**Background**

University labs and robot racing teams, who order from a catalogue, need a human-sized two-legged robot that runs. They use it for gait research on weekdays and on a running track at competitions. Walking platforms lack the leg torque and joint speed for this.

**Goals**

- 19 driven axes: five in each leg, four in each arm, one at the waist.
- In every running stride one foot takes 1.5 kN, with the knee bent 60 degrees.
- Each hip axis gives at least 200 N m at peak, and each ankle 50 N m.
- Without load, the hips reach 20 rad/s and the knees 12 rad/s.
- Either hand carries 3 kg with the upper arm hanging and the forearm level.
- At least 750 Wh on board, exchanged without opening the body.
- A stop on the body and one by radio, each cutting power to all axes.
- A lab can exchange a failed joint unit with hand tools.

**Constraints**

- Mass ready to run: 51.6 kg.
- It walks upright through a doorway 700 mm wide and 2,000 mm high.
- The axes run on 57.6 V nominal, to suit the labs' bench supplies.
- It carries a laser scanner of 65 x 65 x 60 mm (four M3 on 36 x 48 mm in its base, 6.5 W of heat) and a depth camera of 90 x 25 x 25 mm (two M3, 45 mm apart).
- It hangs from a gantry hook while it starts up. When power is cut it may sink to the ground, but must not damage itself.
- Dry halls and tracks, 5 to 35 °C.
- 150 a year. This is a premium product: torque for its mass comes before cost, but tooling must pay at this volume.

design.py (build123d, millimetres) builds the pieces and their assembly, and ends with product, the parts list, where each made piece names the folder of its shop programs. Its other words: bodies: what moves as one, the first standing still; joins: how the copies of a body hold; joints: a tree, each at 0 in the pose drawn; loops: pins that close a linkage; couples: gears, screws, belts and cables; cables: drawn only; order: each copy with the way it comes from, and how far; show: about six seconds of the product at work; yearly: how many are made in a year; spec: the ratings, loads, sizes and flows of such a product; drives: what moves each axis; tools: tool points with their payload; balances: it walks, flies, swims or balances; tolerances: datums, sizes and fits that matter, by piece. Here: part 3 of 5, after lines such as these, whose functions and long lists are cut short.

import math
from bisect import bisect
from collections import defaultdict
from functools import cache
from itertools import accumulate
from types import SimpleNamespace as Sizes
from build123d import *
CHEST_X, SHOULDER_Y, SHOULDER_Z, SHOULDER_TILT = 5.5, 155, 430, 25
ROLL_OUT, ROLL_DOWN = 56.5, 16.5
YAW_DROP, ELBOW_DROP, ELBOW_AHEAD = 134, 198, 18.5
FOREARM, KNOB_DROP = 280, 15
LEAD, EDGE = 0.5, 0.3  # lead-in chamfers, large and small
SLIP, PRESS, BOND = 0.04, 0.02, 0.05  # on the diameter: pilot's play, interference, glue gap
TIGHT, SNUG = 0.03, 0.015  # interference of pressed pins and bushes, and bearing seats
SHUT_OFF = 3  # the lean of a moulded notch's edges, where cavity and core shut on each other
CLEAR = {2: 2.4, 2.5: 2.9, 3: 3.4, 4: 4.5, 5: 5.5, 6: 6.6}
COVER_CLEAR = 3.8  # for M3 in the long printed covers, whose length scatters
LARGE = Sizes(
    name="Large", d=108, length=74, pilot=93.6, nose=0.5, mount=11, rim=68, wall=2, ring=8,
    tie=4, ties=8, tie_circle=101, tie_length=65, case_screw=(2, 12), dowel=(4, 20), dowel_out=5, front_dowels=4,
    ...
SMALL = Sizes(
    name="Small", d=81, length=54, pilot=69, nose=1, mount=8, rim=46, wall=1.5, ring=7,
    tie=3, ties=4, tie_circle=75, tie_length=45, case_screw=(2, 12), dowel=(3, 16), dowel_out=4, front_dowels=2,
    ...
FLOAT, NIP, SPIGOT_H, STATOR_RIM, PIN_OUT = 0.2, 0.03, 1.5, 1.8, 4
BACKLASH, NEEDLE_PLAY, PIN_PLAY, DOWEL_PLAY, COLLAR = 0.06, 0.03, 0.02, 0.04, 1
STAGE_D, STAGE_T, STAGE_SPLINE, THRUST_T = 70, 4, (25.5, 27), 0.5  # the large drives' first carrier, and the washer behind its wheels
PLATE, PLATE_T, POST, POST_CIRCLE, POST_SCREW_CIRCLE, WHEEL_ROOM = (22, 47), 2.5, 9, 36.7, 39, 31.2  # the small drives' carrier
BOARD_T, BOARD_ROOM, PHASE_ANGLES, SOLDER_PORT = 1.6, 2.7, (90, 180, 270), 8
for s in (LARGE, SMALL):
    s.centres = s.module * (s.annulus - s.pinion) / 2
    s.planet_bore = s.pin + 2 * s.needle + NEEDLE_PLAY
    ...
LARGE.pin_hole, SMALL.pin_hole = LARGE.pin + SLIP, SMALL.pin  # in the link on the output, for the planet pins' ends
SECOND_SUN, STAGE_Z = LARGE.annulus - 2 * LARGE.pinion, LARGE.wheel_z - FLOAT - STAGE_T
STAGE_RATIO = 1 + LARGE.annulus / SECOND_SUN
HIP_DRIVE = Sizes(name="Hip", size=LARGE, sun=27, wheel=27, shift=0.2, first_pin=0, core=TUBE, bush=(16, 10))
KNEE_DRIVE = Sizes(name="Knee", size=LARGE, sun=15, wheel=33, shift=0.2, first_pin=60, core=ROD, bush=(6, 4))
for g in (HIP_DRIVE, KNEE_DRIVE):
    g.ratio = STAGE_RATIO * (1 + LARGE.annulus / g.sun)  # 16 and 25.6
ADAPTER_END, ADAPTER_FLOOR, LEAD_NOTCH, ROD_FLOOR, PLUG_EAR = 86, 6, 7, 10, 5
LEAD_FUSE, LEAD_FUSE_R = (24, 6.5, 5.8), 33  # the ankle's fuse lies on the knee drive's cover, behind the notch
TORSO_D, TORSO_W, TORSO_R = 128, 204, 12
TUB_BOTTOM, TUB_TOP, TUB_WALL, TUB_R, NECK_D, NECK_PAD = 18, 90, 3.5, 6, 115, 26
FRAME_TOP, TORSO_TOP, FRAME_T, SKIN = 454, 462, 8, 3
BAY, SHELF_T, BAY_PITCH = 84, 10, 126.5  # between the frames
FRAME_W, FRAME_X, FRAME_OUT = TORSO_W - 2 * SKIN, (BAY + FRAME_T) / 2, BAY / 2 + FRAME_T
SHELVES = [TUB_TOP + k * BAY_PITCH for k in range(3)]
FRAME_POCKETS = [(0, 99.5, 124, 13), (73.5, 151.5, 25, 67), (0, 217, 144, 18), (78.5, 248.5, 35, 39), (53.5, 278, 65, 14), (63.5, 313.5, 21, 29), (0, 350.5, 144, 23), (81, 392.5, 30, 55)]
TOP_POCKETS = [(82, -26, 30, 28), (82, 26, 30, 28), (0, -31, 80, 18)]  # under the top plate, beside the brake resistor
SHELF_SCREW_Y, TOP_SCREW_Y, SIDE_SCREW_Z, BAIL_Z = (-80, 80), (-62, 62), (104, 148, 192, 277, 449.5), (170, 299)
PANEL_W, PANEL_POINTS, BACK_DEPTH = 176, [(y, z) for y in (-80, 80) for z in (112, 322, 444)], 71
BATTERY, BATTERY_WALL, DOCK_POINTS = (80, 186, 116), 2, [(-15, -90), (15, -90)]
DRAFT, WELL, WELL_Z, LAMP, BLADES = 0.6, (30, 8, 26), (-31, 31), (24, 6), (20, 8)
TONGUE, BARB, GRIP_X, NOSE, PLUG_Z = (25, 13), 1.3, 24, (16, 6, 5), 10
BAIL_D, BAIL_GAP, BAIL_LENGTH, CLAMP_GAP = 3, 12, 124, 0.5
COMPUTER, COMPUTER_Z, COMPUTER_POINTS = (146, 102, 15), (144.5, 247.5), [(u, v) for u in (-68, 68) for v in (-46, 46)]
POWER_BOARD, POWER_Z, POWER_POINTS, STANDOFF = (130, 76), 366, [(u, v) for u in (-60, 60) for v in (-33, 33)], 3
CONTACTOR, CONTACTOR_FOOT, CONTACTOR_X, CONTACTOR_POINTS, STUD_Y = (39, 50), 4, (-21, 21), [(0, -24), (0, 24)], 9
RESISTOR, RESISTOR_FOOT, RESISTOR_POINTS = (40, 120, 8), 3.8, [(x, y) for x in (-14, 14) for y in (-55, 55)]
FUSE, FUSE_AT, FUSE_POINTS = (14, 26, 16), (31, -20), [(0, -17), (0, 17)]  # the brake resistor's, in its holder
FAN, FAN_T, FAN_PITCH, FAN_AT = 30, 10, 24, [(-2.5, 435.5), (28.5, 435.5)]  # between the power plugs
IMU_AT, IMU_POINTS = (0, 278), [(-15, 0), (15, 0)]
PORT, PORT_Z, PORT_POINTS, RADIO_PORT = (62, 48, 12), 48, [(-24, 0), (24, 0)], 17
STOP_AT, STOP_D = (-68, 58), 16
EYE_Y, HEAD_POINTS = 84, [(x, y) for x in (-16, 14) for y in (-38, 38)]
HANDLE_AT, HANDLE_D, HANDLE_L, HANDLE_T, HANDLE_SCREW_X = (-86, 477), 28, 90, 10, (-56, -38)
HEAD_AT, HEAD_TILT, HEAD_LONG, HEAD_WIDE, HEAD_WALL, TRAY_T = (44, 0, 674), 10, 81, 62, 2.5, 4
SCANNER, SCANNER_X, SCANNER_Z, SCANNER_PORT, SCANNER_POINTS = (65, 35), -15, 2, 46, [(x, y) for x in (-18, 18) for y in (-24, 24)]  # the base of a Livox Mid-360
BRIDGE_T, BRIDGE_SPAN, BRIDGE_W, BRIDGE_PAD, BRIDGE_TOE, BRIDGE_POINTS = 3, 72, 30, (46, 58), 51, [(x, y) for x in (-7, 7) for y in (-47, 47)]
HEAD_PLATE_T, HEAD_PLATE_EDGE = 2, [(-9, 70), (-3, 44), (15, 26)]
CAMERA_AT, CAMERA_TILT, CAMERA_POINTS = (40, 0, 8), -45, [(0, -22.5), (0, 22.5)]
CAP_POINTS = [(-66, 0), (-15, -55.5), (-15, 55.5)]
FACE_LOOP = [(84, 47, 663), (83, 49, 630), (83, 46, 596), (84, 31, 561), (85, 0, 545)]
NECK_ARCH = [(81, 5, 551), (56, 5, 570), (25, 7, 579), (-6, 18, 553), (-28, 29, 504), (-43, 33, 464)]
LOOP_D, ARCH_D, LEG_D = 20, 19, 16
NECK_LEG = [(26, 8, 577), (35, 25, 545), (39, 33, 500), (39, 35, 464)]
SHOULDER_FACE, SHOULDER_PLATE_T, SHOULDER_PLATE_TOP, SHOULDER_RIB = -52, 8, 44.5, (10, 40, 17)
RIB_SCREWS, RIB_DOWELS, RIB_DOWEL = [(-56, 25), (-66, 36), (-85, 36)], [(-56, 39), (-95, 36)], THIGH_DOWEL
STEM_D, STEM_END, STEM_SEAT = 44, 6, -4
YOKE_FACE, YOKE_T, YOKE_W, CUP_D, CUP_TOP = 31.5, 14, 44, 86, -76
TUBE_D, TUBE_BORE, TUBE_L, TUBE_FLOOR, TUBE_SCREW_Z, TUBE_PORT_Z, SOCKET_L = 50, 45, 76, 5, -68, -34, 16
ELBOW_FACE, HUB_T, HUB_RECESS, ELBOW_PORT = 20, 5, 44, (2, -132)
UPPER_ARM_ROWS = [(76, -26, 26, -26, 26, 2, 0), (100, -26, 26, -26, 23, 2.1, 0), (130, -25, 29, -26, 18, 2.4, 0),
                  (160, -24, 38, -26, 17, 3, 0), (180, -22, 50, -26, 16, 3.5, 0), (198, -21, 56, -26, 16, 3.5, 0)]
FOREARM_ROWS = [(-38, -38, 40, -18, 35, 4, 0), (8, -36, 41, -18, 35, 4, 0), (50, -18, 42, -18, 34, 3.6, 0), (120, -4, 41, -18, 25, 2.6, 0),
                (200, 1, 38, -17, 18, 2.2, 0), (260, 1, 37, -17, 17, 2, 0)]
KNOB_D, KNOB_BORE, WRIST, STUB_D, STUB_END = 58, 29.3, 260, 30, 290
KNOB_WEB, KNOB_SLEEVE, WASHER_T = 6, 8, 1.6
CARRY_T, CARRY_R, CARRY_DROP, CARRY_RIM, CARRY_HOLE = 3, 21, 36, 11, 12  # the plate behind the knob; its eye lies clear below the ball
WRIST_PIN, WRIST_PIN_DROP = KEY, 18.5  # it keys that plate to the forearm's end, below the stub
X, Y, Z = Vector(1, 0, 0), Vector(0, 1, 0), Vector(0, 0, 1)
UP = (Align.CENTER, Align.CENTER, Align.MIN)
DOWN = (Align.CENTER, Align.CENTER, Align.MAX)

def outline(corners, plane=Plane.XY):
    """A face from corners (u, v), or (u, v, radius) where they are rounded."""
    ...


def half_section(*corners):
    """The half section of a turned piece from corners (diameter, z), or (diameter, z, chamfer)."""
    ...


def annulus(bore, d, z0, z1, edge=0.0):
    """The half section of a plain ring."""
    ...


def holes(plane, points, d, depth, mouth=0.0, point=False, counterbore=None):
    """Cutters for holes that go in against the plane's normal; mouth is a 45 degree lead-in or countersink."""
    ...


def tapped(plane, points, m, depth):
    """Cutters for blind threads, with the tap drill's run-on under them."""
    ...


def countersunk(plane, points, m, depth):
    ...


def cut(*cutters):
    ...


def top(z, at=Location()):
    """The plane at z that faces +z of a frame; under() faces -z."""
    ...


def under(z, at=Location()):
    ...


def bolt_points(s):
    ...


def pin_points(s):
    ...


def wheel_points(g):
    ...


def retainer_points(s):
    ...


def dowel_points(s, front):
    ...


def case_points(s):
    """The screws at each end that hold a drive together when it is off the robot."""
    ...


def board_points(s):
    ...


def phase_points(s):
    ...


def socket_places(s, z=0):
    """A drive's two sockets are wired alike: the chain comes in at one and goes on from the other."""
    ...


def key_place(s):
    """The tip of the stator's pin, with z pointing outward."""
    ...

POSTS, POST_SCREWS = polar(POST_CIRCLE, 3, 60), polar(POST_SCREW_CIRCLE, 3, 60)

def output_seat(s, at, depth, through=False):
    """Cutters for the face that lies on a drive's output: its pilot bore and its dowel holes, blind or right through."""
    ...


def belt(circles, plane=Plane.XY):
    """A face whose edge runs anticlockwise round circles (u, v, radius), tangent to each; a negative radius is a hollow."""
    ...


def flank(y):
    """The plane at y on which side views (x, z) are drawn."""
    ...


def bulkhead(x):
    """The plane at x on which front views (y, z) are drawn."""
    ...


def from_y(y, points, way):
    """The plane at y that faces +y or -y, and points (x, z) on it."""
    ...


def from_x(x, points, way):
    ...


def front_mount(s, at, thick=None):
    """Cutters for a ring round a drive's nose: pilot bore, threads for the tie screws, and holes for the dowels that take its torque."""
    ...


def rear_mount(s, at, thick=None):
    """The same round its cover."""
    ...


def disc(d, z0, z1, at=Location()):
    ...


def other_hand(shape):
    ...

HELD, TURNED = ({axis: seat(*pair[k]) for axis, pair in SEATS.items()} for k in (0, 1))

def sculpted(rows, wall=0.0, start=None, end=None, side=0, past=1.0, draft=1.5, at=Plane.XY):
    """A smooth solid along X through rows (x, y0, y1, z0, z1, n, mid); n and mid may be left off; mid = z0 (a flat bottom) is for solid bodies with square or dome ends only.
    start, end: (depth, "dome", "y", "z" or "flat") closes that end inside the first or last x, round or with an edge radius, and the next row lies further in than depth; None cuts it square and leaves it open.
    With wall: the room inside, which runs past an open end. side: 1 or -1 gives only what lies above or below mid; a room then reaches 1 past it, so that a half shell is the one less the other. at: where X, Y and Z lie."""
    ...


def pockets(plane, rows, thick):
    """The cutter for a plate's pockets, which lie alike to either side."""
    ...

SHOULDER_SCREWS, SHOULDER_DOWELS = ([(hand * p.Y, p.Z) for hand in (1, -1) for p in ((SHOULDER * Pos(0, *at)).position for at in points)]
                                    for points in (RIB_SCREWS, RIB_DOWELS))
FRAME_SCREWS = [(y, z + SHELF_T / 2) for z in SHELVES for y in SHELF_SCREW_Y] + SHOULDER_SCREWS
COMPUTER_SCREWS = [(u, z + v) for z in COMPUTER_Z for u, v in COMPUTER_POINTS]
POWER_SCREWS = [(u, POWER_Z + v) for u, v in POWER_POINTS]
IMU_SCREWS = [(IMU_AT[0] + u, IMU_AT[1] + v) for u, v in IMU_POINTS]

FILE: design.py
def make_torso_frame():
    """Front and back plate of the torso's box, alike."""
    half = FRAME_T / 2
    with BuildPart() as part:
        with BuildSketch(bulkhead(-half)):
            with Locations((0, TUB_TOP)):
                Rectangle(FRAME_W, FRAME_TOP - TUB_TOP, align=(Align.CENTER, Align.MIN))
            for z, wide, high in ((157, 116, 96), (250, 116, 36), (312, 100, 48), (403, 96, 76)):
                with Locations((0, z)):
                    RectangleRounded(wide, high, 8, mode=Mode.SUBTRACT)
            with Locations((-FRAME_W / 2, 324), (FRAME_W / 2, 324)):  # way for the batteries' leads
                RectangleRounded(26, 38, 7, mode=Mode.SUBTRACT)
        extrude(amount=FRAME_T)
        cut(countersunk(*from_x(half, FRAME_SCREWS, 1), 4, FRAME_T), holes(*from_x(half, SHOULDER_DOWELS, 1), RIB_DOWEL[0] + DOWEL_PLAY, FRAME_T),
            holes(*from_x(half, PANEL_POINTS + COMPUTER_SCREWS + POWER_SCREWS + IMU_SCREWS, 1), 3, FRAME_T),
            tapped(top(FRAME_TOP), [(0, y) for y in TOP_SCREW_Y], 4, 10), pockets(bulkhead(half), FRAME_POCKETS, FRAME_T),
            *[tapped(*from_y(way * FRAME_W / 2, [(0, z) for z in SIDE_SCREW_Z + BAIL_Z], way), 3, 8) for way in (1, -1)])
    return part.part


def make_shoulder_plate():
    """Stands at the shoulder's tilt between the frames, and holds the pitch drive by its nose. Two ribs run back along the frames, dowelled at both ends."""
    half, back = BAY / 2, SHOULDER_FACE - SHOULDER_PLATE_T
    with BuildPart() as part:
        with BuildSketch(flank(SHOULDER_FACE)):
            Circle(half)
            Rectangle(BAY, SHOULDER_PLATE_TOP, align=(Align.CENTER, Align.MIN))
        extrude(amount=SHOULDER_PLATE_T)
        with Locations(*[(way * (BAY - SHOULDER_RIB[0]) / 2, back, SHOULDER_PLATE_TOP) for way in (1, -1)]):
            Box(*SHOULDER_RIB, align=(Align.CENTER, Align.MAX, Align.MAX))
        cut(front_mount(SMALL, HELD["shoulder pitch"], SHOULDER_PLATE_T))
        for way in (1, -1):
            cut(tapped(*from_x(way * half, RIB_SCREWS[:1], way), 4, 9.5), holes(*from_x(way * half, RIB_SCREWS[1:], way), 4, SHOULDER_RIB[0]),
                holes(*from_x(way * half, RIB_DOWELS, way), RIB_DOWEL[0] - TIGHT, RIB_DOWEL[1] / 2 + 1, point=True))
    return part.part


TOP_SCREWS = [(x, y) for x in (-FRAME_X, FRAME_X) for y in TOP_SCREW_Y]
HANDLE_Y = (HANDLE_L + HANDLE_T) / 2
HANDLE_SCREWS = [(x, y) for x in HANDLE_SCREW_X for y in (-HANDLE_Y, HANDLE_Y)]
HEAD_PORT, ARM_PORTS = (NECK_LEG[-1][0] - CHEST_X, NECK_LEG[-1][1]), [(-55.5, -92), (-55.5, 92)]
FUSE_SCREWS = [(FUSE_AT[0] + x, -FUSE_AT[1] - y) for x, y in FUSE_POINTS]  # seen from below


def make_torso_top():
    thick = TORSO_TOP - FRAME_TOP
    with BuildPart() as part:
        with BuildSketch(top(FRAME_TOP)):
            RectangleRounded(TORSO_D, TORSO_W, TORSO_R)
        extrude(amount=thick)
        fillet(part.edges().group_by(Axis.Z)[-1], 3)
        face = top(TORSO_TOP)
        cut(countersunk(face, TOP_SCREWS, 4, thick), holes(face, HEAD_POINTS, 5, thick), holes(face, HANDLE_SCREWS, 4, thick), pockets(Plane((0, 0, FRAME_TOP), Y, -Z), TOP_POCKETS, thick),
            holes(face, [(0, -EYE_Y), (0, EYE_Y)], 8, thick), holes(face, [HEAD_PORT, *ARM_PORTS], 7, thick), tapped(under(FRAME_TOP), RESISTOR_POINTS + FUSE_SCREWS, 3, 5))
    return part.part


def posts(x0, x1, points):
    """Hollow posts from a cover's skin at x1 to the frame at x0: the posts, and the wells for their screws."""
    face = from_x(x1, points, 1 if x1 > x0 else -1)
    return holes(*face, 11, abs(x1 - x0)), holes(*face, COVER_CLEAR, abs(x1 - x0), counterbore=(6.5, abs(x1 - x0) - 3))


def make_chest_cover():
    front = TORSO_D / 2
    with BuildPart() as part:
        with Locations((front - SKIN / 2, 0, TUB_TOP + EDGE)):
            Box(SKIN, PANEL_W, FRAME_TOP - TUB_TOP - 2 * EDGE, align=UP)
        with Locations(*[(front - SKIN - 3, y, TUB_TOP + 5) for y in (-60, 60)]):
            Box(6, 2, FRAME_TOP - TUB_TOP - 10, align=UP)  # ribs
        with Locations(*[(front, 0, z) for z in (102, 180, 437)]):
            Box(1.6, PANEL_W, 1.5, mode=Mode.SUBTRACT)  # seams
        stems, wells = posts(FRAME_OUT, front, PANEL_POINTS)
        add(stems)
        cut(wells)
    return part.part


FAN_POINTS = [(-FAN_PITCH / 2, -FAN_PITCH / 2), (FAN_PITCH / 2, FAN_PITCH / 2)]
FAN_SCREWS = [(y + u, z + v) for y, z in FAN_AT for u, v in FAN_POINTS]


def make_back_cover():
    """A hump over the computers and the power board; air comes in below, and the fans blow it out above."""
    rim, half, high = -TORSO_D / 2, PANEL_W / 2, FRAME_TOP - TUB_TOP - 2 * EDGE
    with BuildPart() as part:
        for wall, mode in ((0, Mode.ADD), (2, Mode.SUBTRACT)):
            plan = [(rim + SKIN, half - wall), (rim + wall / 2, half - wall), (wall - BACK_DEPTH, half - 14, 20 - wall)]
            extrude(outline(plan + [(x, -y, *r) for x, y, *r in plan[::-1]], top(TUB_TOP + EDGE + wall)), high - 2 * wall, mode=mode)
        stems, wells = posts(-FRAME_OUT, -BACK_DEPTH, PANEL_POINTS)
        add(stems)
        with BuildSketch(bulkhead(-BACK_DEPTH)):
            for rows, long in ((5, FAN_PITCH - 8), (3, FAN - 3)):
                with Locations(*FAN_AT), GridLocations(0, 5.5, 1, rows):
                    SlotOverall(long, 4)
            with Locations((0, 112)), GridLocations(44, 6, 3, 4):
                SlotOverall(38, 3)
        extrude(amount=2, mode=Mode.SUBTRACT)
        cut(wells, holes(*from_x(-BACK_DEPTH, FAN_SCREWS, -1), CLEAR[3], 2))
    return part.part


SIDE_SCREWS, BAIL_SCREWS = ([(x, z) for x in (-FRAME_X, FRAME_X) for z in heights] for heights in (SIDE_SCREW_Z, BAIL_Z))


def side_cover(bays):
    """Wraps the torso's corners; open for the shoulder, and on the left for the batteries."""
    with BuildPart() as part:
        with BuildSketch(top(TUB_TOP + EDGE)):
            RectangleRounded(TORSO_D, TORSO_W, TORSO_R)
            RectangleRounded(TORSO_D - 2 * SKIN, FRAME_W, TORSO_R - SKIN, mode=Mode.SUBTRACT)
            with Locations((0, PANEL_W / 2 + 0.5)):
                Rectangle(TORSO_D + 2, TORSO_W, align=(Align.CENTER, Align.MAX), mode=Mode.SUBTRACT)
        extrude(amount=FRAME_TOP - TUB_TOP - 2 * EDGE)
        with BuildSketch(flank(TORSO_W / 2)):
            with Locations((0, 403)):
                RectangleRounded(BAY + 3, 88, 26)
            for z in bays:
                with Locations((0, z + SHELF_T + BATTERY[2] / 2)):
                    RectangleRounded(BATTERY[0] + 1, BATTERY[2] + 1, 1.5)
        extrude(amount=SKIN, mode=Mode.SUBTRACT)
        cut(holes(*from_y(TORSO_W / 2, SIDE_SCREWS + BAIL_SCREWS, 1), COVER_CLEAR, SKIN))
    return part.part


def make_left_side_cover(): return side_cover(SHELVES[:2])
def make_right_side_cover(): return other_hand(side_cover([]))


def make_radio_cover():
    """The blister on the tub's front, over the radio receiver."""
    wide, high, deep = PORT
    with BuildPart() as part:
        with BuildSketch():
            RectangleRounded(wide, high, 7)
        extrude(amount=deep)
        fillet(part.edges().group_by(Axis.Z)[-1], 3)
        Box(36, high - 5, deep - 2.5, align=UP, mode=Mode.SUBTRACT)
        cut(holes(top(deep), PORT_POINTS, CLEAR[3], deep, counterbore=(6.5, deep - 3)))
    return part.part


def make_handle_grip():
    with BuildPart() as part:
        revolve(annulus(0, HANDLE_D, 0, HANDLE_L, 1), Axis.Z)
        cut(tapped(top(HANDLE_L), [(0, 0)], 6, 12), tapped(under(0), [(0, 0)], 6, 12))
    return part.part


def make_handle_arm():
    (x, z), low = HANDLE_AT, TORSO_TOP
    with BuildPart() as part:
        with BuildSketch(flank(0)) as side:
            with Locations(HANDLE_AT):
                Circle(z - low)
            with Locations((x, low)):
                Rectangle(HANDLE_SCREW_X[1] + 6 - x, 9, align=Align.MIN)
            fillet(side.vertices().sort_by_distance((x + z - low, low + 9, 0))[0], 9)
        extrude(amount=HANDLE_T / 2, both=True)
        cut(holes(*from_y(HANDLE_T / 2, [HANDLE_AT], 1), CLEAR[6], HANDLE_T), holes(top(low + 9), [(u, 0) for u in HANDLE_SCREW_X], CLEAR[4], 9))
    return part.part


# ---------------------------------------------------------------- batteries: y = 0 is the end panel's face
def battery_room():
    """What is hollow in half a case: the cells' room, and the openings for fingers, lamp and plug. A bulkhead shuts the cells off from the finger wells."""
    (wide, long, high), (across, deep, tall), wall = BATTERY, WELL, BATTERY_WALL
    openings = [*[(y, 0, *LAMP) for y in (0, -deep - wall / 2)], *[(0, z, across, tall) for z in WELL_Z],
                *[(-long, way * (high / 2 - PLUG_Z), *BLADES) for way in (1, -1)]]
    with BuildPart(mode=Mode.PRIVATE) as room:
        with BuildSketch(bulkhead(0)):
            with Locations((-long / 2, 0)):
                RectangleRounded(long - 2 * wall, high - 2 * wall, 1.5)
        extrude(amount=wide / 2 - wall, taper=DRAFT)
        fillet(room.edges().group_by(Axis.X)[-1], 0.6)
        with BuildSketch(bulkhead(wide / 2 - wall)):
            with Locations((-deep - wall / 2, 0)):
                Rectangle(wall, high)
        extrude(amount=wall - wide / 2, taper=DRAFT, mode=Mode.SUBTRACT)
        for y, z, u, v in openings:
            with BuildSketch(bulkhead(0)):
                with Locations((y, z)):
                    Rectangle(4 * wall, v + EDGE + u * math.tan(math.radians(SHUT_OFF)))
            extrude(amount=u / 2 + EDGE, taper=SHUT_OFF)
    return room.part


def tongue_window():
    """The opening in the side and the end panel in which a latch's tongue moves."""
    with BuildPart(mode=Mode.PRIVATE) as window:
        with BuildSketch(bulkhead(BATTERY[0] / 2)):
            Rectangle(2 * (SKIN + TONGUE[0]), TONGUE[1] + 4)
        extrude(amount=GRIP_X - 2 * BARB - BATTERY[0] / 2, taper=SHUT_OFF)
    return window.part


def make_battery_shell():
    """Half a case, the two alike. Its sprung tongue catches behind the side cover, and lets go when the lips are pinched."""
    (wide, long, high), wall = BATTERY, BATTERY_WALL
    with BuildPart() as part:
        with BuildSketch(bulkhead(0)):
            with Locations((-long / 2, 0)):
                RectangleRounded(long, high, 3)
        extrude(amount=wide / 2, taper=DRAFT)
        cut(battery_room(), tongue_window())
        out, inside, root = wide / 2, wide / 2 - wall, -SKIN - TONGUE[0]
        tongue = [(out, root), (out, -SKIN - 6), (out + BARB, -SKIN - LEAD), (out + BARB, -SKIN), (out, -SKIN), (GRIP_X + wall, FLOAT - SKIN), (GRIP_X + wall, -EDGE),
                  (GRIP_X, -EDGE), (GRIP_X, -SKIN - wall), (inside, -SKIN - wall - FLOAT, 1), (inside, root)]
        extrude(outline(tongue), TONGUE[1] / 2, both=True)
    return part.part


def make_cell_block():
    """32 cells between two holders, with the protection board, its plug, and its lit power button."""
    (wide, long, high), wall = BATTERY, BATTERY_WALL
    room, middle, low = long - 13.5, -long / 2 - 4, PLUG_Z - high / 2
    with BuildPart() as part:
        with BuildSketch(bulkhead(0)):
            with Locations((middle, 11)), GridLocations(21.5, 21.5, 8, 4):
                Circle(10.5)
        extrude(amount=wide / 2 - wall, both=True)
        with Locations((0, middle, 0)), GridLocations(wide - 2 * wall - 3, 0, 2, 1):
            Box(3, room, high - 3 * wall)
        with Locations((0, middle, low)):
            Box(70, room, BLADES[1])
        with Locations((0, 2 - long, low)):
            Box(BLADES[0], 4, BLADES[1])
        with BuildSketch(flank(0)):
            SlotOverall(*LAMP)
        extrude(amount=14)
        with Locations((0, -long, low)):
            Box(NOSE[0] + 2 * EDGE, 2 * NOSE[1] + 2, NOSE[2] + 2 * EDGE, mode=Mode.SUBTRACT)
    return part.part


def make_battery_key():
    """Shuts the case's second plug window. If the pack is offered upside down, its head meets the dock while the pack still stands well out"""
    with BuildPart() as part:
        Box(BLADES[0] + 6, 6, BLADES[1] + 6, align=(Align.CENTER, Align.MAX, Align.CENTER))
        Box(BLADES[0], BATTERY_WALL, BLADES[1], align=(Align.CENTER, Align.MIN, Align.CENTER))
    return part.part


def make_battery_dock():
    """Its nose, with the blades in it, enters the pack's plug and steadies that end."""
    deep = 11
    with BuildPart() as part:
        Box(40, deep, 3, align=UP)
        Box(22, deep, 16, align=UP)
        with Locations((0, (deep + NOSE[1]) / 2, PLUG_Z)):
            Box(*NOSE)
        chamfer(part.edges().group_by(Axis.Y)[-1], 1.8)
        cut(holes(top(3), [(x, 0) for x, _ in DOCK_POINTS], CLEAR[3], 3))
    return part.part


def make_battery_bail():
    """A wire hairpin across the end panel."""
    straight = BAIL_LENGTH - BAIL_GAP / 2
    with BuildPart() as part:
        with BuildLine() as path:
            Line((0, -BAIL_GAP / 2), (straight, -BAIL_GAP / 2))
            CenterArc((straight, 0), BAIL_GAP / 2, -90, 180)
            Line((straight, BAIL_GAP / 2), (0, BAIL_GAP / 2))
        with BuildSketch(bulkhead(0)):
            with Locations((-BAIL_GAP / 2, 0)):
                Circle(BAIL_D / 2)
        sweep(path=path.wire())
    return part.part


def make_bail_clamp():
    """It stands clear of the cover, so that its screw squeezes the wires."""
    with BuildPart() as part:
        with BuildSketch(top(CLAMP_GAP)):
            RectangleRounded(12, BAIL_GAP + 8, 2)
        extrude(amount=7 - CLAMP_GAP)
        with Locations((0, -BAIL_GAP / 2), (0, BAIL_GAP / 2)):
            Box(12, BAIL_D + 0.1, BAIL_D, align=UP, mode=Mode.SUBTRACT)
        cut(holes(top(7), [(0, 0)], CLEAR[3], 7))
    return part.part


# ---------------------------------------------------------------- head
HEAD = Pos(*HEAD_AT) * Rot(0, HEAD_TILT, 0)
CAMERA = Pos(*CAMERA_AT) * Rot(0, CAMERA_TILT, 0)
SCANNER_BASE = SCANNER_Z + SCANNER[1]

BRIDGE_SCREWS = [(SCANNER_X + x, y) for x, y in BRIDGE_POINTS]
HEAD_CABLE_WAY = [(39, 35, 460), *NECK_LEG[2:0:-1], (29, 13, 569), (38, 6, 577), NECK_ARCH[1], (74, 6, 557), (84, 17, 550), *FACE_LOOP[3:0:-1], (81, 49, 647), (73, 48, 661), (61, 48, 675)]


def strut(points, d):
    with BuildPart(mode=Mode.PRIVATE) as part:
        with BuildLine() as path:
            Spline(*points)
        with BuildSketch(Plane(path.line @ 0, z_dir=path.line % 0)):
            Circle(d / 2)
        sweep(path=path.line)
    return part.part


def make_head_frame():
    """Foot plate, four-legged neck, face loop and sensor tray in one. Printed, as no three-axis mill reaches between its legs"""
    with BuildPart() as tray:
        with BuildSketch():
            Ellipse(HEAD_LONG, HEAD_WIDE)
        extrude(amount=-TRAY_T)
        for _, y in CAMERA_POINTS:
            with Locations(CAMERA * Pos(-10, y, 15.5)):
                Box(30, 10, 20, align=DOWN)
        with Locations((0, 0, -TRAY_T - 20), (SCANNER_X - 17, 0, 0)):
            Box(100, 100, 20, align=UP, mode=Mode.SUBTRACT)
        cut(holes(top(0), [(SCANNER_X, 0)], SCANNER_PORT, TRAY_T), holes(top(0), CAP_POINTS, CLEAR[3], TRAY_T), holes(top(15.5, CAMERA), CAMERA_POINTS, CLEAR[3], 3))
    with BuildPart() as part:
        add(strut(FACE_LOOP + [(x, -y, z) for x, y, z in FACE_LOOP[-2::-1]], LOOP_D))
        for hand in (1, -1):
            add(strut([(x, hand * y, z) for x, y, z in NECK_ARCH], ARCH_D))
            add(strut([(x, hand * y, z) for x, y, z in NECK_LEG], LEG_D))
            for x, y, z, long, wide in ((46, 49, -36, 7, 7), (42, 48, -22, 14, 10.7), (36, 46, -11, 23, 11.5), (31, 43.5, -2, 34, 12.5)):  # temple
                with BuildSketch(Plane(HEAD * Pos(x, hand * y, z) * Rot(0, 0, -18 * hand))):
                    Ellipse(long, wide)
            loft()
        add(HEAD * tray.part)
        with BuildSketch(top(12.5, HEAD * CAMERA)):
            SlotOverall(91, 26, rotation=90)
            Rectangle(40, 74, align=(Align.MIN, Align.CENTER))
        extrude(amount=-50, mode=Mode.SUBTRACT)
        with Locations(HEAD * Pos(SCANNER_X, 0, 1)), GridLocations(0, BRIDGE_SPAN / 2 + BRIDGE_TOE, 1, 2):  # windows for the bridge's feet
            Box(BRIDGE_W + 1, BRIDGE_TOE - BRIDGE_SPAN / 2 + 1, 2 * TRAY_T, align=DOWN, mode=Mode.SUBTRACT)
        with BuildSketch(top(TORSO_TOP)):
            with Locations((-3, 0)):
                RectangleRounded(106, 89, 10)
                RectangleRounded(70, 48, 10, mode=Mode.SUBTRACT)
        extrude(amount=5)
        with Locations((0, 0, TORSO_TOP)):
            Box(200, 200, 20, align=DOWN, mode=Mode.SUBTRACT)
        cut(holes(top(TORSO_TOP + 5, Pos(CHEST_X, 0, 0)), HEAD_POINTS, CLEAR[5], 5), strut(HEAD_CABLE_WAY, 6))
    return part.part


def make_scanner_bridge():
    """The scanner hangs under it by its base; its legs take the heat down to the head plate."""
    t, leg, roof, floor = BRIDGE_T, BRIDGE_SPAN / 2, SCANNER_BASE, -TRAY_T
    half = [(leg, roof, t), (leg, floor, 2 * t), (BRIDGE_TOE, floor), (BRIDGE_TOE, floor + t), (leg + t, floor + t, t), (leg + t, roof + t, 2 * t)]
    with BuildPart() as part:
        extrude(outline(half + [(-y, *rest) for y, *rest in half[::-1]], bulkhead(0)), BRIDGE_W / 2, both=True)
        with Locations((0, 0, roof)):
            Box(*BRIDGE_PAD, t, align=UP)
        cut(countersunk(top(roof + t), SCANNER_POINTS, 3, t), holes(top(floor + t), BRIDGE_POINTS, 3, t))
    return part.part


def make_head_plate():
    """The head's underside, which gives the scanner's heat to the air."""
    edge = [(-HEAD_LONG, HEAD_PLATE_EDGE[0][1]), *HEAD_PLATE_EDGE]
    with BuildPart() as part:
        with BuildSketch():
            Ellipse(HEAD_LONG - 1, HEAD_WIDE - 1)
            add(outline(edge + [(x, -y) for x, y in edge[::-1]]), mode=Mode.INTERSECT)
        extrude(amount=-HEAD_PLATE_T)
        cut(holes(top(0), [(SCANNER_X, 0)], SCANNER_PORT, HEAD_PLATE_T), holes(top(0), BRIDGE_SCREWS + CAP_POINTS, CLEAR[3], HEAD_PLATE_T))
    return part.part


def make_head_cap():
    with BuildPart() as part:
        with BuildSketch():
            Ellipse(HEAD_LONG, HEAD_WIDE)
            Ellipse(HEAD_LONG - HEAD_WALL, HEAD_WIDE - HEAD_WALL, mode=Mode.SUBTRACT)
            Rectangle(2 * HEAD_LONG + 2, HEAD_WIDE + 1, align=(Align.CENTER, Align.MAX), mode=Mode.SUBTRACT)
        revolve(axis=Axis.X, revolution_arc=180)
        with BuildPart() as bosses:
            with BuildSketch():
                Ellipse(HEAD_LONG - 1, HEAD_WIDE - 1)
                Rectangle(2 * HEAD_LONG, HEAD_WIDE, align=(Align.CENTER, Align.MAX), mode=Mode.SUBTRACT)
            revolve(axis=Axis.X, revolution_arc=180)
            with Locations(*CAP_POINTS):
                Cylinder(4, HEAD_WIDE, align=UP, mode=Mode.INTERSECT)
        cut(holes(under(0), CAP_POINTS, 2.3, 11))
    return part.part


# ---------------------------------------------------------------- bought equipment
def make_laser_scanner():
    with BuildPart() as part:
        with BuildSketch():
            RectangleRounded(SCANNER[0], SCANNER[0], 12)
        extrude(amount=SCANNER[1])
        Cylinder(22, 3, align=DOWN)
        with Locations((0, 0, -3)):
            Sphere(22, arc_size2=0, align=DOWN)
        cut(holes(top(SCANNER[1]), SCANNER_POINTS, 3, 6))
    return part.part


def make_depth_camera():
    """It looks along -z."""
    with BuildPart() as part:
        with BuildSketch():
            SlotOverall(90, 25, rotation=90)
        extrude(amount=12.5, both=True)
        cut(holes(top(12.5), CAMERA_POINTS, 3, 6.5), holes(under(-12.5), [(0, y) for y in (-32, -17, 4, 32)], 9, 0.6))
    return part.part


def make_computer():
    wide, high, thick = COMPUTER
    with BuildPart() as part:
        Box(wide, high, 3, align=UP)
        Box(wide - 20, high, thick - 7, align=UP)
        with GridLocations(8, 0, 13, 1):
            Box(1.5, high, thick, align=UP)  # fins
        cut(holes(top(3), COMPUTER_POINTS, CLEAR[3], 3))
    return part.part


def make_power_board():
    with BuildPart() as part:
        with BuildSketch():
            Rectangle(*POWER_BOARD)
            with Locations(*POWER_POINTS):
                Circle(3.2 / 2, mode=Mode.SUBTRACT)
        extrude(amount=BOARD_T)
    return part.part


def make_contactor():
    d, high = CONTACTOR
    with BuildPart() as part:
        Cylinder(d / 2, high, align=UP)
        with BuildSketch():
            SlotCenterToCenter(2 * CONTACTOR_POINTS[1][1], 11, rotation=90)
        extrude(amount=CONTACTOR_FOOT)
        with Locations((0, -STUD_Y, high), (0, STUD_Y, high)):
            Cylinder(4, 8, align=UP)  # studs, with their nuts
        cut(holes(top(CONTACTOR_FOOT), CONTACTOR_POINTS, CLEAR[4], CONTACTOR_FOOT))
    return part.part


def make_brake_resistor():
    """Its back lies on the torso's top plate, at z = 0."""
    wide, long, thick = RESISTOR
    with BuildPart() as part:
        Box(wide, long, RESISTOR_FOOT, align=DOWN)
        Box(wide, long - 20, thick, align=DOWN)
        cut(holes(top(0), RESISTOR_POINTS, CLEAR[3], RESISTOR_FOOT))
    return part.part


def make_brake_fuse():
    with BuildPart() as part:
        Box(*FUSE, align=DOWN)
        with BuildSketch():
            SlotCenterToCenter(2 * FUSE_POINTS[1][1], 8, rotation=90)
        extrude(amount=-RESISTOR_FOOT)
        cut(holes(top(0), FUSE_POINTS, CLEAR[3], RESISTOR_FOOT))
    return part.part


def make_ankle_fuse():
    with BuildPart() as part:
        Box(*LEAD_FUSE, align=UP)
        fillet(part.edges().filter_by(Axis.X), 1.5)
    return part.part


def make_fan():
    with BuildPart() as part:
        with BuildSketch():
            RectangleRounded(FAN, FAN, 3)
            Circle(FAN / 2 - 1.3, mode=Mode.SUBTRACT)
            Circle(FAN / 4)
            with PolarLocations(0.35 * FAN, 7):
                Rectangle(FAN / 4, 2, rotation=20)
        extrude(amount=FAN_T)
        cut(holes(top(FAN_T), FAN_POINTS + [(u, -v) for u, v in FAN_POINTS], CLEAR[3], FAN_T))
    return part.part


def make_inertial_unit():
    with BuildPart() as part:
        Box(38, 24, 3, align=UP)
        Box(22, 24, 9, align=UP)
        cut(holes(top(3), IMU_POINTS, CLEAR[3], 3))
    return part.part


def make_radio_receiver():
    with BuildPart() as part:
        Box(32, 22, 8, align=UP)
    return part.part


def make_stop_button():
    """Its collar bears on the wall at z = 0."""
    with BuildPart() as part:
        revolve(half_section((0, -26), (14, -26), (14, -12), (STOP_D, -12), (STOP_D, 0), (20, 0), (20, 6), (13, 6), (13, 10), (29, 10), (29, 20, 3), (0, 20)), Axis.Z)
    return part.part


EYE_BOLT_D = 8  # thread, major diameter
EYE_BOLT_PITCH = 1.25  # thread pitch
EYE_BOLT_L = 13  # thread length below the collar
EYE_BOLT_COLLAR = 20  # collar diameter
EYE_BOLT_E = 6  # collar height
EYE_BOLT_OUTER = 36  # ring, outer diameter
EYE_BOLT_INNER = 20  # ring, inner diameter
EYE_BOLT_H = 36  # from the seat to the ring's top


def make_eye_bolt_bolt():
    wire = (EYE_BOLT_OUTER - EYE_BOLT_INNER) / 2
    middle = EYE_BOLT_H - EYE_BOLT_OUTER / 2
    with BuildPart() as bolt:
        Cylinder(EYE_BOLT_D / 2, EYE_BOLT_L, align=(Align.CENTER, Align.CENTER, Align.MAX))
        chamfer(bolt.faces().sort_by(Axis.Z)[0].edges(), EYE_BOLT_PITCH * 0.6)
        # the collar rises as a cone into the ring
        Cylinder(EYE_BOLT_COLLAR / 2, 0.45 * EYE_BOLT_E, align=(Align.CENTER, Align.CENTER, Align.MIN))
        with Locations((0, 0, 0.45 * EYE_BOLT_E)):
            Cone(0.49 * EYE_BOLT_COLLAR, 0.28 * wire, 0.55 * EYE_BOLT_E, align=(Align.CENTER, Align.CENTER, Align.MIN))
        with Locations(Location((0, 0, middle), (90, 0, 0))):
            Torus(EYE_BOLT_OUTER / 2 - wire / 2, wire / 2)
    return bolt.part

# ---------------------------------------------------------------- arms
@cache
def make_left_shoulder_bracket():
    """A stem on the pitch output, ending in a saddle and a ring that holds the roll drive by its cover."""
    pitch, roll, half = TURNED["shoulder pitch"], HELD["shoulder roll"], STEM_D / 2 + 0.5
    rim = YOKE_FACE - CHEST_X - SMALL.rim
    with BuildPart() as part:
        side = belt([(STEM_END + EDGE, half + 3, EDGE), (STEM_END + EDGE, -half - 7, EDGE), (ROLL_OUT, -ROLL_DOWN, CUP_D / 2)], bulkhead(half))
        extrude(side, half - rim + SMALL.ring, dir=-X)
        with Locations((rim, ROLL_OUT - 20, 0)):
            Box(CUP_D, CUP_D, 2 * CUP_D, align=(Align.MIN, Align.MIN, Align.CENTER), mode=Mode.SUBTRACT)
        add(disc(STEM_D, SHOULDER_FACE - STEM_END, 0, pitch))
        cut(disc(SMALL.d + 1, -10, SMALL.rim, roll), rear_mount(SMALL, roll), output_seat(SMALL, pitch, 40),
            holes(top(0, pitch), bolt_points(SMALL), CLEAR[4], STEM_SEAT - SHOULDER_FACE),
            holes(top(SHOULDER_FACE - STEM_SEAT, pitch), bolt_points(SMALL), 7.5, ROLL_OUT + CUP_D))
    return part.part


def make_right_shoulder_bracket(): return other_hand(make_left_shoulder_bracket())


def make_arm_yoke():
    """A bar from the roll output down to a cup that holds the yaw drive. It serves both sides."""
    roll, yaw, half, low = TURNED["shoulder roll"], HELD["shoulder yaw"], YOKE_W / 2, SMALL.mount - YAW_DROP
    front = YOKE_FACE + YOKE_T
    with BuildPart() as part:
        with BuildSketch(bulkhead(YOKE_FACE)):
            Circle(half)
            Rectangle(YOKE_W, -low, align=(Align.CENTER, Align.MAX))
        extrude(amount=YOKE_T)
        fillet(part.edges().group_by(Axis.X)[-1].filter_by(lambda e: e.center().Z > low + 1), 4)
        extrude(outline([(8, CUP_TOP), (YOKE_FACE, CUP_TOP, 20), (YOKE_FACE, CUP_TOP + 24), (front - 6, CUP_TOP + 24), (front - 6, low), (8, low)], flank(0)), half, both=True)
        with BuildSketch(top(low)) as plan:
            Circle(CUP_D / 2)
            Rectangle(front - 4, YOKE_W, align=(Align.MIN, Align.CENTER))
            fillet(plan.vertices().filter_by(lambda v: abs(abs(v.Y) - half) < 0.1 and v.X < front - 5), 6.5)
        extrude(amount=CUP_TOP - low)
        cut(disc(SMALL.d + 0.6, SMALL.mount, SMALL.rim, yaw), rear_mount(SMALL, yaw, CUP_TOP + YAW_DROP - SMALL.rim), output_seat(SMALL, roll, 3),
            holes(under(-YOKE_T, roll), bolt_points(SMALL), CLEAR[4], YOKE_T, counterbore=(7.5, 5)))
        with BuildSketch(top(CUP_TOP)):
            with Locations(*[Rot(0, 0, 180) * at for at in socket_places(SMALL)]):
                RectangleRounded(12, SMALL.socket + 6, 5.5)
        extrude(amount=-4, mode=Mode.SUBTRACT)
    return part.part


RADIAL = [Pos(0, 0, TUBE_SCREW_Z) * Rot(0, 0, 90 * k) * Rot(0, 90, 0) for k in range(4)]


def make_arm_tube():
    """The upper arm's first length; the elbow housing's spigot goes into its open end."""
    at = TURNED["shoulder yaw"]
    with BuildPart() as part:
        revolve(half_section((0, 0), (SMALL.face, 0, LEAD), (SMALL.face, -8), (TUBE_D, -11), (TUBE_D, -TUBE_L, EDGE),
                             (TUBE_BORE, -TUBE_L, LEAD), (TUBE_BORE, -TUBE_FLOOR), (0, -TUBE_FLOOR)), Axis.Z)
        cut(holes(top(0), [(0, 0)], SMALL.spigot, TUBE_FLOOR, LEAD), holes(top(0, at), pin_points(SMALL), SMALL.pin, TUBE_FLOOR, EDGE),
            holes(top(0, at), bolt_points(SMALL), CLEAR[4], TUBE_FLOOR), holes(*from_x(TUBE_D / 2, [(0, TUBE_PORT_Z)], 1), 9, 5),
            *[holes(top(TUBE_D / 2, r), [(0, 0)], CLEAR[4], 5) for r in RADIAL])
    return part.part


ARM_PLANE = Plane((0, 0, 0), -Z, Y)  # the upper arm's rows run down; they are wide toward -x and high toward +y
FOREARM_PLANE = Plane((0, 0, 0), X, Y)  # the forearm's run forward; they are wide toward -z


def elbow_core():
    """The elbow housing's hollow, which is drawn out through the spigot."""
    with BuildPart(mode=Mode.PRIVATE) as core:
        for z, y, long, wide in ((SOCKET_L - TUBE_L + 1, 0, 18.5, 18.5), (-130, -1, 17.5, 15), (-ELBOW_DROP + 8, -1.5, 16.5, 13)):
            with BuildSketch(top(z)):
                with Locations((0, y)):
                    Ellipse(long, wide)
        loft(ruled=True)
    return core.part


def elbow_casting(stock=0.0):
    """A neck that flares from the tube into the elbow drive's cup, with stock on the faces that are machined."""
    drive, rows = HELD["elbow"], [(z, -x1, -x0, *rest) for z, x0, x1, *rest in UPPER_ARM_ROWS]
    with BuildPart(mode=Mode.PRIVATE) as part:
        add(sculpted(rows, draft=0, at=ARM_PLANE))
        with BuildPart(mode=Mode.PRIVATE) as cup:
            revolve(annulus(0, CUP_D + 2, 2, SMALL.rim + SMALL.ring, 1), Axis.Z)
        add(drive * cup.part)
        add(disc(TUBE_BORE - SLIP + 2 * stock, -TUBE_L, SOCKET_L - TUBE_L))
        cut(disc(SMALL.d + 1, 0, SMALL.rim - stock, drive), disc(SMALL.pilot - 2 * stock, 0, SMALL.length, drive))
    return part.part


@cache
def make_left_elbow_housing():
    with BuildPart() as part:
        add(elbow_casting())
        cut(elbow_core(), rear_mount(SMALL, HELD["elbow"]), *[holes(top(TUBE_BORE / 2, r), [(0, 0)], 4, 6) for r in RADIAL],
            holes(*from_y(-27, [ELBOW_PORT], -1), 9, 14))
    return part.part


def make_right_elbow_housing(): return other_hand(make_left_elbow_housing())


def forearm_core(stock=0.0):
    """Room for the elbow's cup under the hub, and the hollow that runs on from it toward the wrist."""
    rows = [(30, -14, 38, -14, 19, 3, 0), (60, -11, 37.5, -13.9, 18.9, 3, 0), (120, 0, 35, -13.2, 17.5, 2.5, 0), (200, 5, 33, -12.4, 13.5, 2.2, 0), (268, 10, 28, -9, 9, 2, 0)]
    with BuildPart(mode=Mode.PRIVATE) as core:
        extrude(outline([(-90, -70), (46, -70), (46, -14, 10), (96, 24), (96, 70), (-90, 70)], flank(ELBOW_FACE - stock)), 60)
        add(sculpted(rows, draft=0, at=FOREARM_PLANE))
    return core.part


def forearm_casting():
    with BuildPart(mode=Mode.PRIVATE) as part:
        add(sculpted(FOREARM_ROWS, start=(-FOREARM_ROWS[0][0], "z"), draft=0, at=FOREARM_PLANE))
        add(holes(*from_x(STUB_END, [(0, -KNOB_DROP)], 1), STUB_D, STUB_END - WRIST + 1))
        cut(disc(HUB_RECESS, -30, -HUB_T, TURNED["elbow"]))
    return part.part


@cache
def make_left_forearm():
    at = TURNED["elbow"]
    with BuildPart() as part:
        add(forearm_casting())
        cut(forearm_core(), holes(top(0, at), [(0, 0)], SMALL.spigot, HUB_T, LEAD), holes(top(0, at), pin_points(SMALL), SMALL.pin, HUB_T, EDGE),
            holes(top(0, at), bolt_points(SMALL), CLEAR[4], HUB_T), tapped(*from_x(STUB_END, [(0, -KNOB_DROP)], 1), 6, 12),
            holes(*from_x(WRIST, [(0, -KNOB_DROP - WRIST_PIN_DROP)], 1), WRIST_PIN[0] - TIGHT, WRIST_PIN[1] - CARRY_T + LEAD, point=True))
    return part.part


def make_right_forearm(): return other_hand(make_left_forearm())


def make_elbow_cap():
    """A rubber plug over the forearm's screws, which is prised out to reach them."""
    with BuildPart() as part:
        revolve(half_section((HUB_RECESS - 3, 0), (HUB_RECESS + 1, 0, 1), (HUB_RECESS + 1, 9.5, 1), (0, 9.5), (0, 7.5), (HUB_RECESS - 3, 7.5)), Axis.Z)
    return part.part


def make_carrying_eye():
    """Sits on the forearm's stub, shut in by the knob; a snap hook for loads clips into its eye. x points down when the forearm is level."""
    with BuildPart() as part:
        extrude(belt([(0, 0, CARRY_R), (CARRY_DROP, 0, CARRY_RIM)]), CARRY_T, dir=Z)
        cut(holes(top(CARRY_T), [(0, 0)], STUB_D + FLOAT, CARRY_T), holes(top(CARRY_T), [(CARRY_DROP, 0)], CARRY_HOLE, CARRY_T),
            holes(top(CARRY_T), [(WRIST_PIN_DROP, 0)], WRIST_PIN[0] + DOWEL_PLAY, CARRY_T))
    return part.part


def make_hand_knob():
    """A rubber ball on the forearm's stub; z runs along the forearm from the ball's centre."""
    with BuildPart() as part:
        Sphere(KNOB_D / 2)
        cut(disc(KNOB_D, -KNOB_D, WRIST + CARRY_T - FOREARM), disc(KNOB_BORE, -KNOB_D, STUB_END - FOREARM),
            holes(top(KNOB_D / 2), [(0, 0)], KNOB_SLEEVE - EDGE, KNOB_D, counterbore=(13, KNOB_D / 2 + FOREARM - STUB_END - KNOB_WEB)))
    return part.part


# ---------------------------------------------------------------- putting it together
PLACES, BODIES = defaultdict(list), defaultdict(list)
JOINS, JOINTS, COUPLES, LOOPS, DRIVES, TOOLS, CABLES = ([] for _ in range(7))


def put(piece, body, at):
    """Places one copy on a body, and gives its name."""
    PLACES[piece].append(at)
    BODIES[body].append(f"{piece}-{len(PLACES[piece])}")
    return BODIES[body][-1]


def put_each(piece, body, plane, points):
    return [put(piece, body, plane.location * Pos(*p)) for p in points]


def point(at, *xyz):
    return tuple((at * Pos(*xyz)).position)


def way(at, direction):
    return tuple((at * Pos(direction)).position - at.position)


def step(copies, at, direction, travel, **more):
    """A step of the order: the copies come from that direction of the frame."""
    return {"put": [copies] if isinstance(copies, str) else list(copies), "from": way(at, direction), "travel": travel, **more}


def drive_in(piece, body, plane, points, sunk=0):
    """Places screws with their heads on a plane, and gives the step that drives them."""
    return step(put_each(piece, body, plane, points), plane.location, Z, SCREWS[piece][2] + sunk + 2)


def group(name, steps, at, direction, travel):
    return [{"group": name, "steps": steps}, step("@" + name, at, direction, travel)]


def join(how, first, *others):
    JOINS.extend([other, first, how] for other in others)


def hinge(name, on, moves, at, axis, span=None):
    JOINTS.append({"name": name, "type": "hinge", "on": on, "moves": moves, "at": point(at, 0, 0, 0), "axis": axis, **({"range": span} if span else {})})


def cable(d, *stations, finish="black rubber"):
    """Stations are (body, frame, point, direction)."""
    CABLES.append({"d": d, "finish": finish, "through": [[b, point(at, *p), way(at, Vector(*v).normalized())] for b, at, p, v in stations]})


def bearing_pair(piece, outer_body, inner_body, at):
    return [put(f"{piece} outer ring", outer_body, at), put(f"{piece} inner ring", inner_body, at)]


def line_hole(kind, wall, body, at):
    """The step that pushes a grommet into a cable's hole."""
    sleeve = put(f"{kind} grommet", body, at)
    join("press", wall, sleeve)
    return step(sleeve, at, Z, 5)


def fasten(size, body, plane, points):
    return drive_in("Countersunk screw M{}x{}".format(*size), body, plane, points)


def follow(body, on, at, axis, joint, ratio, *between):
    """Hinges a gear's body, and lets it turn with a joint by the mesh of two copies."""
    hinge(body, on, body, at, axis)
    COUPLES.append({"follows": body, "drive": joint, "ratio": ratio, "between": list(between), "planet": True})


def planet_seats(s, teeth, carrier, turned, points, z):
    """The frames of planets in mesh with the ring, on a carrier that is turned so far in the case."""
    angles = [math.degrees(math.atan2(y, x)) for x, y in points]
    return [carrier * Pos(*p, z) * Rot(0, 0, angle - (turned + angle) * s.annulus / teeth) for p, angle in zip(points, angles)]


def stepped_planets(name, g, moving, gear, at, out, turned, joint, axis):
    """A small drive's gears. Gives their steps, and a wheel that meshes with the sun."""
    s, steps = SMALL, []
    for k, seat in enumerate(planet_seats(s, s.pinion, out, turned, pin_points(s), s.pinion_z), 1):
        planet = f"{name} planet {k}"
        pinion, wheel = put("Small planet pinion", planet, seat), put("Small planet wheel", planet, seat * Pos(0, 0, s.pinion_w))
        join("press", pinion, wheel)
        follow(planet, moving, seat, axis, joint, -s.annulus / s.pinion, pinion, gear)
        steps += [*group(planet, [step(pinion, at, Z, 5), step(wheel, at, Z, 12)], at, Z, 30), step(put("Small needle bearing", planet, seat), at, Z, 25)]
    return [*steps, step(put("Small carrier plate", moving, out), at, Z, 10), fasten((3, 8), moving, top(s.plate_z + PLATE_T, out), POST_SCREWS)], wheel


def two_stages(name, g, moving, gear, at, out, turned, joint, axis):
    """The same for a large drive."""
    s, stage, middle, steps = LARGE, f"{name} first carrier", at * Rot(0, 0, turned * STAGE_RATIO), []
    for k, seat in enumerate(planet_seats(s, s.pinion, out, turned, pin_points(s), s.pinion_z), 1):
        planet = f"{name} planet {k}"
        pinion = put("Large planet pinion", planet, seat)
        follow(planet, moving, seat, axis, joint, -s.annulus / s.pinion, pinion, gear)
        steps += [step(put("Large needle bearing", planet, seat), at, Z, 25), step(pinion, at, Z, 25)]
    sun = put("Large second sun", stage, middle * Pos(0, 0, s.pinion_z))
    plate = put("Knee carrier plate" if g is KNEE_DRIVE else "Large carrier plate", stage, middle * Pos(0, 0, STAGE_Z))
    races = put_each("Wheel race", stage, top(STAGE_Z + STAGE_T, middle), wheel_points(g))
    join("press", plate, sun)
    join("glue", plate, *races)
    wheels = {f"{name} wheel {k}": seat for k, seat in enumerate(planet_seats(s, g.wheel, middle, turned * STAGE_RATIO, wheel_points(g), s.wheel_z), 1)}
    first = [put(f"{g.name} planet wheel", planet, seat) for planet, seat in wheels.items()]
    mesh = (first[0], gear) if moving == "pelvis" else (sun, pinion)  # at the waist it is the ring that turns
    follow(stage, moving, middle * Pos(0, 0, s.pinion_z), axis, joint, STAGE_RATIO - 1, *mesh)
    steps += group(stage, [step(sun, at, Z, 5), step(plate, at, Z, 10), step(races, at, Z, 10)], at, Z, 25)
    for wheel, (planet, seat) in zip(first, wheels.items()):
        follow(planet, stage, seat, axis, joint, -STAGE_RATIO * s.annulus / g.wheel, wheel, gear)
        steps += [step(wheel, at, Z, 10), step(put("Wheel needle bearing", planet, seat), at, Z, 10)]
    return steps, wheel


def close_drive(name, g, body, at, case, coils):
    """Steps that put on the cover with its board, solder the stator's pins to that, and shut the ports."""
    s, large = g.size, g.size is LARGE
    cover = put("Knee drive cover" if g is KNEE_DRIVE else f"{s.name} drive cover", body, at)
    pad = put("Large thermal pad" if large else "Thermal pad", body, at * Pos(0, 0, s.length - s.wall))
    board = put("Large driver board" if large else "Driver board", body, at * Pos(0, 0, s.board_z))
    socket = "Angled drive socket" if g is KNEE_DRIVE else "Large drive socket" if large else "Drive socket"
    sockets = [put(socket, body, at * place) for place in socket_places(s, s.board_z + BOARD_T)]
    dowels = put_each(f"{s.name} case dowel", body, top(s.rim + s.dowel_out - s.dowel[1], at), dowel_points(s, False))
    plugs = put_each("Port plug", body, top(s.length, at), phase_points(s))
    join("solder", board, *sockets, coils)
    join("glue", cover, pad)
    join("press", case, *dowels)
    join("press", cover, *plugs)
    lid = [step(cover, at, Z, 5), step(pad, at, -Z, 20), *group(f"{name} board", [step(board, at, Z, 5), step(sockets, at, Z, 10)], at, -Z, 20),
           drive_in("Button screw M2.5x6" if large else "Button screw M2.5x5", body, under(s.board_z, at), board_points(s))]
    steps = [step(dowels, at, Z, 20), *group(f"{name} cover", lid, at, Z, 15), fasten(s.case_screw, body, top(s.rim, at), case_points(s)), step(plugs, at, Z, 5)]
    return steps + [line_hole("Drive", cover, body, top(s.length, at).location)] if g is HIP_DRIVE else steps


def build_drive(name, g, fixed, moving, at, out, joint, axis):
    """Places one drive, its case in the frame at and its carrier in the frame out. Gives the steps that build it, and its stator and rotor."""
    s, size, spins, hollow = g.size, g.size.name, f"{name} rotor", g is HIP_DRIVE
    across = way(at.inverse() * out, X)
    turned = math.degrees(math.atan2(across[1], across[0]))
    nose, gear, case, coils, seal = (put(f"{size} {p}", fixed, at) for p in ("bearing housing", "ring gear", "motor housing", "stator", "output seal"))
    flange, retainer = (put(f"{size} {p}", moving, out) for p in ("carrier", "retaining ring"))
    rollers = bearing_pair(f"{size} output bearing", fixed, moving, at)
    pins = put_each(f"{size} planet pin", moving, top(-s.pin_out, out), pin_points(s))
    dowels, key = put_each(f"{size} case dowel", fixed, top(s.mount - s.dowel_out, at), dowel_points(s, True)), put("Stator pin", fixed, at * key_place(s))
    core = put("Cable tube" if hollow else f"{g.name} encoder rod", moving, at * Pos(0, 0, ROD_FLOOR if g is KNEE_DRIVE else 0))
    pointer = put("Tube magnet" if hollow else "Knee rod magnet" if s is LARGE else "Rod magnet", moving, at * Pos(0, 0, s.magnet_z))
    sun = put(f"{g.name} sun shaft", spins, at * Rot(0, 0, turned * g.ratio + (0 if g.wheel % 2 else 180 / g.sun)))
    hub, magnets = put(f"{size} rotor hub", spins, at), put(f"{size} rotor", spins, at)
    counter = put("Large rotor encoder magnet" if s is LARGE else "Rotor encoder magnet", spins, at * Pos(0, 0, s.magnet_z))
    steady = put("Tube steady bush" if hollow else "Knee steady bush" if s is LARGE else "Rod steady bush", spins, at * Pos(0, 0, s.shaft_end))
    balls = [bearing_pair(f"{size} rotor bearing", fixed, spins, at * Pos(0, 0, s.seat_z + k * s.rotor_bearing[2])) for k in (0, 1)]
    steps = [step(nose, at, Z, 5), step(rollers, at, Z, 20), step(flange, at, -Z, 45), step(retainer, at, Z, 30),
             fasten(s.retainer_screw, moving, top(s.retainer_z + s.retainer, out), retainer_points(s)), step(seal, at, -Z, 10), step(gear, at, Z, 30), step(pins, at, Z, 45)]
    holder = flange
    if g is KNEE_DRIVE:
        holder = put("Rod bush", moving, at)
        join("glue", flange, holder)
        steps.append(step(holder, at, Z, 40))
    gearing, wheel = (two_stages if s is LARGE else stepped_planets)(name, g, moving, gear, at, out, turned, joint, axis)
    if s is LARGE:
        gearing.append(step(put("Large thrust washer", fixed, at * Pos(0, 0, s.plate_z)), at, Z, 5))
    follow(spins, fixed, at * Pos(0, 0, s.seat_z), axis, joint, g.ratio, sun, wheel)
    circlip = [step(put("Rotor circlip", fixed, at * Pos(0, 0, s.seat_end)), at, Z, 20)] if s is LARGE else []
    motor = [step(case, at, Z, 5), step(key, at * key_place(s), Z, 12), step(dowels, at, -Z, 20), step(coils, at, Z, 35), *[step(b, at, Z, 30) for b in balls], *circlip,
             step(sun, at, -Z, 50), step(steady, at, Z, 15), *group(spins, [step(hub, at, Z, 5), step(magnets, at, Z, 30), step(counter, at, Z, 10)], at, Z, 35)]
    steps += [*gearing, *group(f"{name} motor", motor, at, Z, 30), fasten(s.case_screw, fixed, under(s.mount, at), case_points(s)),
              step(core, at, Z, 70), step(pointer, at, Z, 10), *close_drive(name, g, fixed, at, case, coils)]
    if hollow:
        steps.append(line_hole("Drive", flange, moving, under(-s.spigot_h, out).location))
    join("press", flange, rollers[1], *pins)
    join("press", nose, seal)
    join("glue", holder, core)
    join("press", case, key, *dowels, *[b[0] for b in balls])
    join("press", sun, hub, steady)
    join("glue", sun, *[b[1] for b in balls])
    join("glue", case, coils)
    join("glue", hub, magnets, counter)
    join("glue", core, pointer)
    return steps, [coils, magnets]


KINDS = {"Cap": ("ISO4762", ((3, 12), (3, 16), (3, 25), (3, 45), (4, 12), (4, 16), (4, 55), (4, 65), (4, 70), (5, 12), (6, 16), (6, 20), (6, 25), (6, 30))),
         "Countersunk": ("ISO10642", ((2, 12), (2.5, 8), (3, 5), (3, 8), (4, 10), (4, 16), (4, 20), (5, 20), (6, 16), (6, 18))),
         "Button": ("ISO7380", ((2.5, 5), (2.5, 6), (3, 8), (3, 16), (4, 8), (5, 8), (6, 16), (6, 20)))}
SCREWS = {f"{kind} screw M{m}x{length}": (standard, m, length) for kind, (standard, sizes) in KINDS.items() for m, length in sizes}
SCREWS["Tapping screw"] = ("TAPPING", 2.9, 13)
SIDES = {"left": 1, "right": -1}
FRAMES = {}
# The controller also holds the knee rod to 15 kN: that is the full 360 N m from 13 to 107 degrees of bend, and 260 N m with the leg straight.
RATINGS = {  # rated and peak N m, rad/s; the controller holds the ankle and the lower arm under what their drives could give
    "waist": (60, 220, 23), "hip yaw": (60, 220, 23), "hip roll": (60, 220, 23), "hip pitch": (60, 220, 23), "knee": (90, 360, 14), "ankle": (17, 59, 9),
    "shoulder pitch": (18, 75, 9), "shoulder roll": (18, 75, 9), "shoulder yaw": (12, 18, 20), "elbow": (12, 18, 20)}
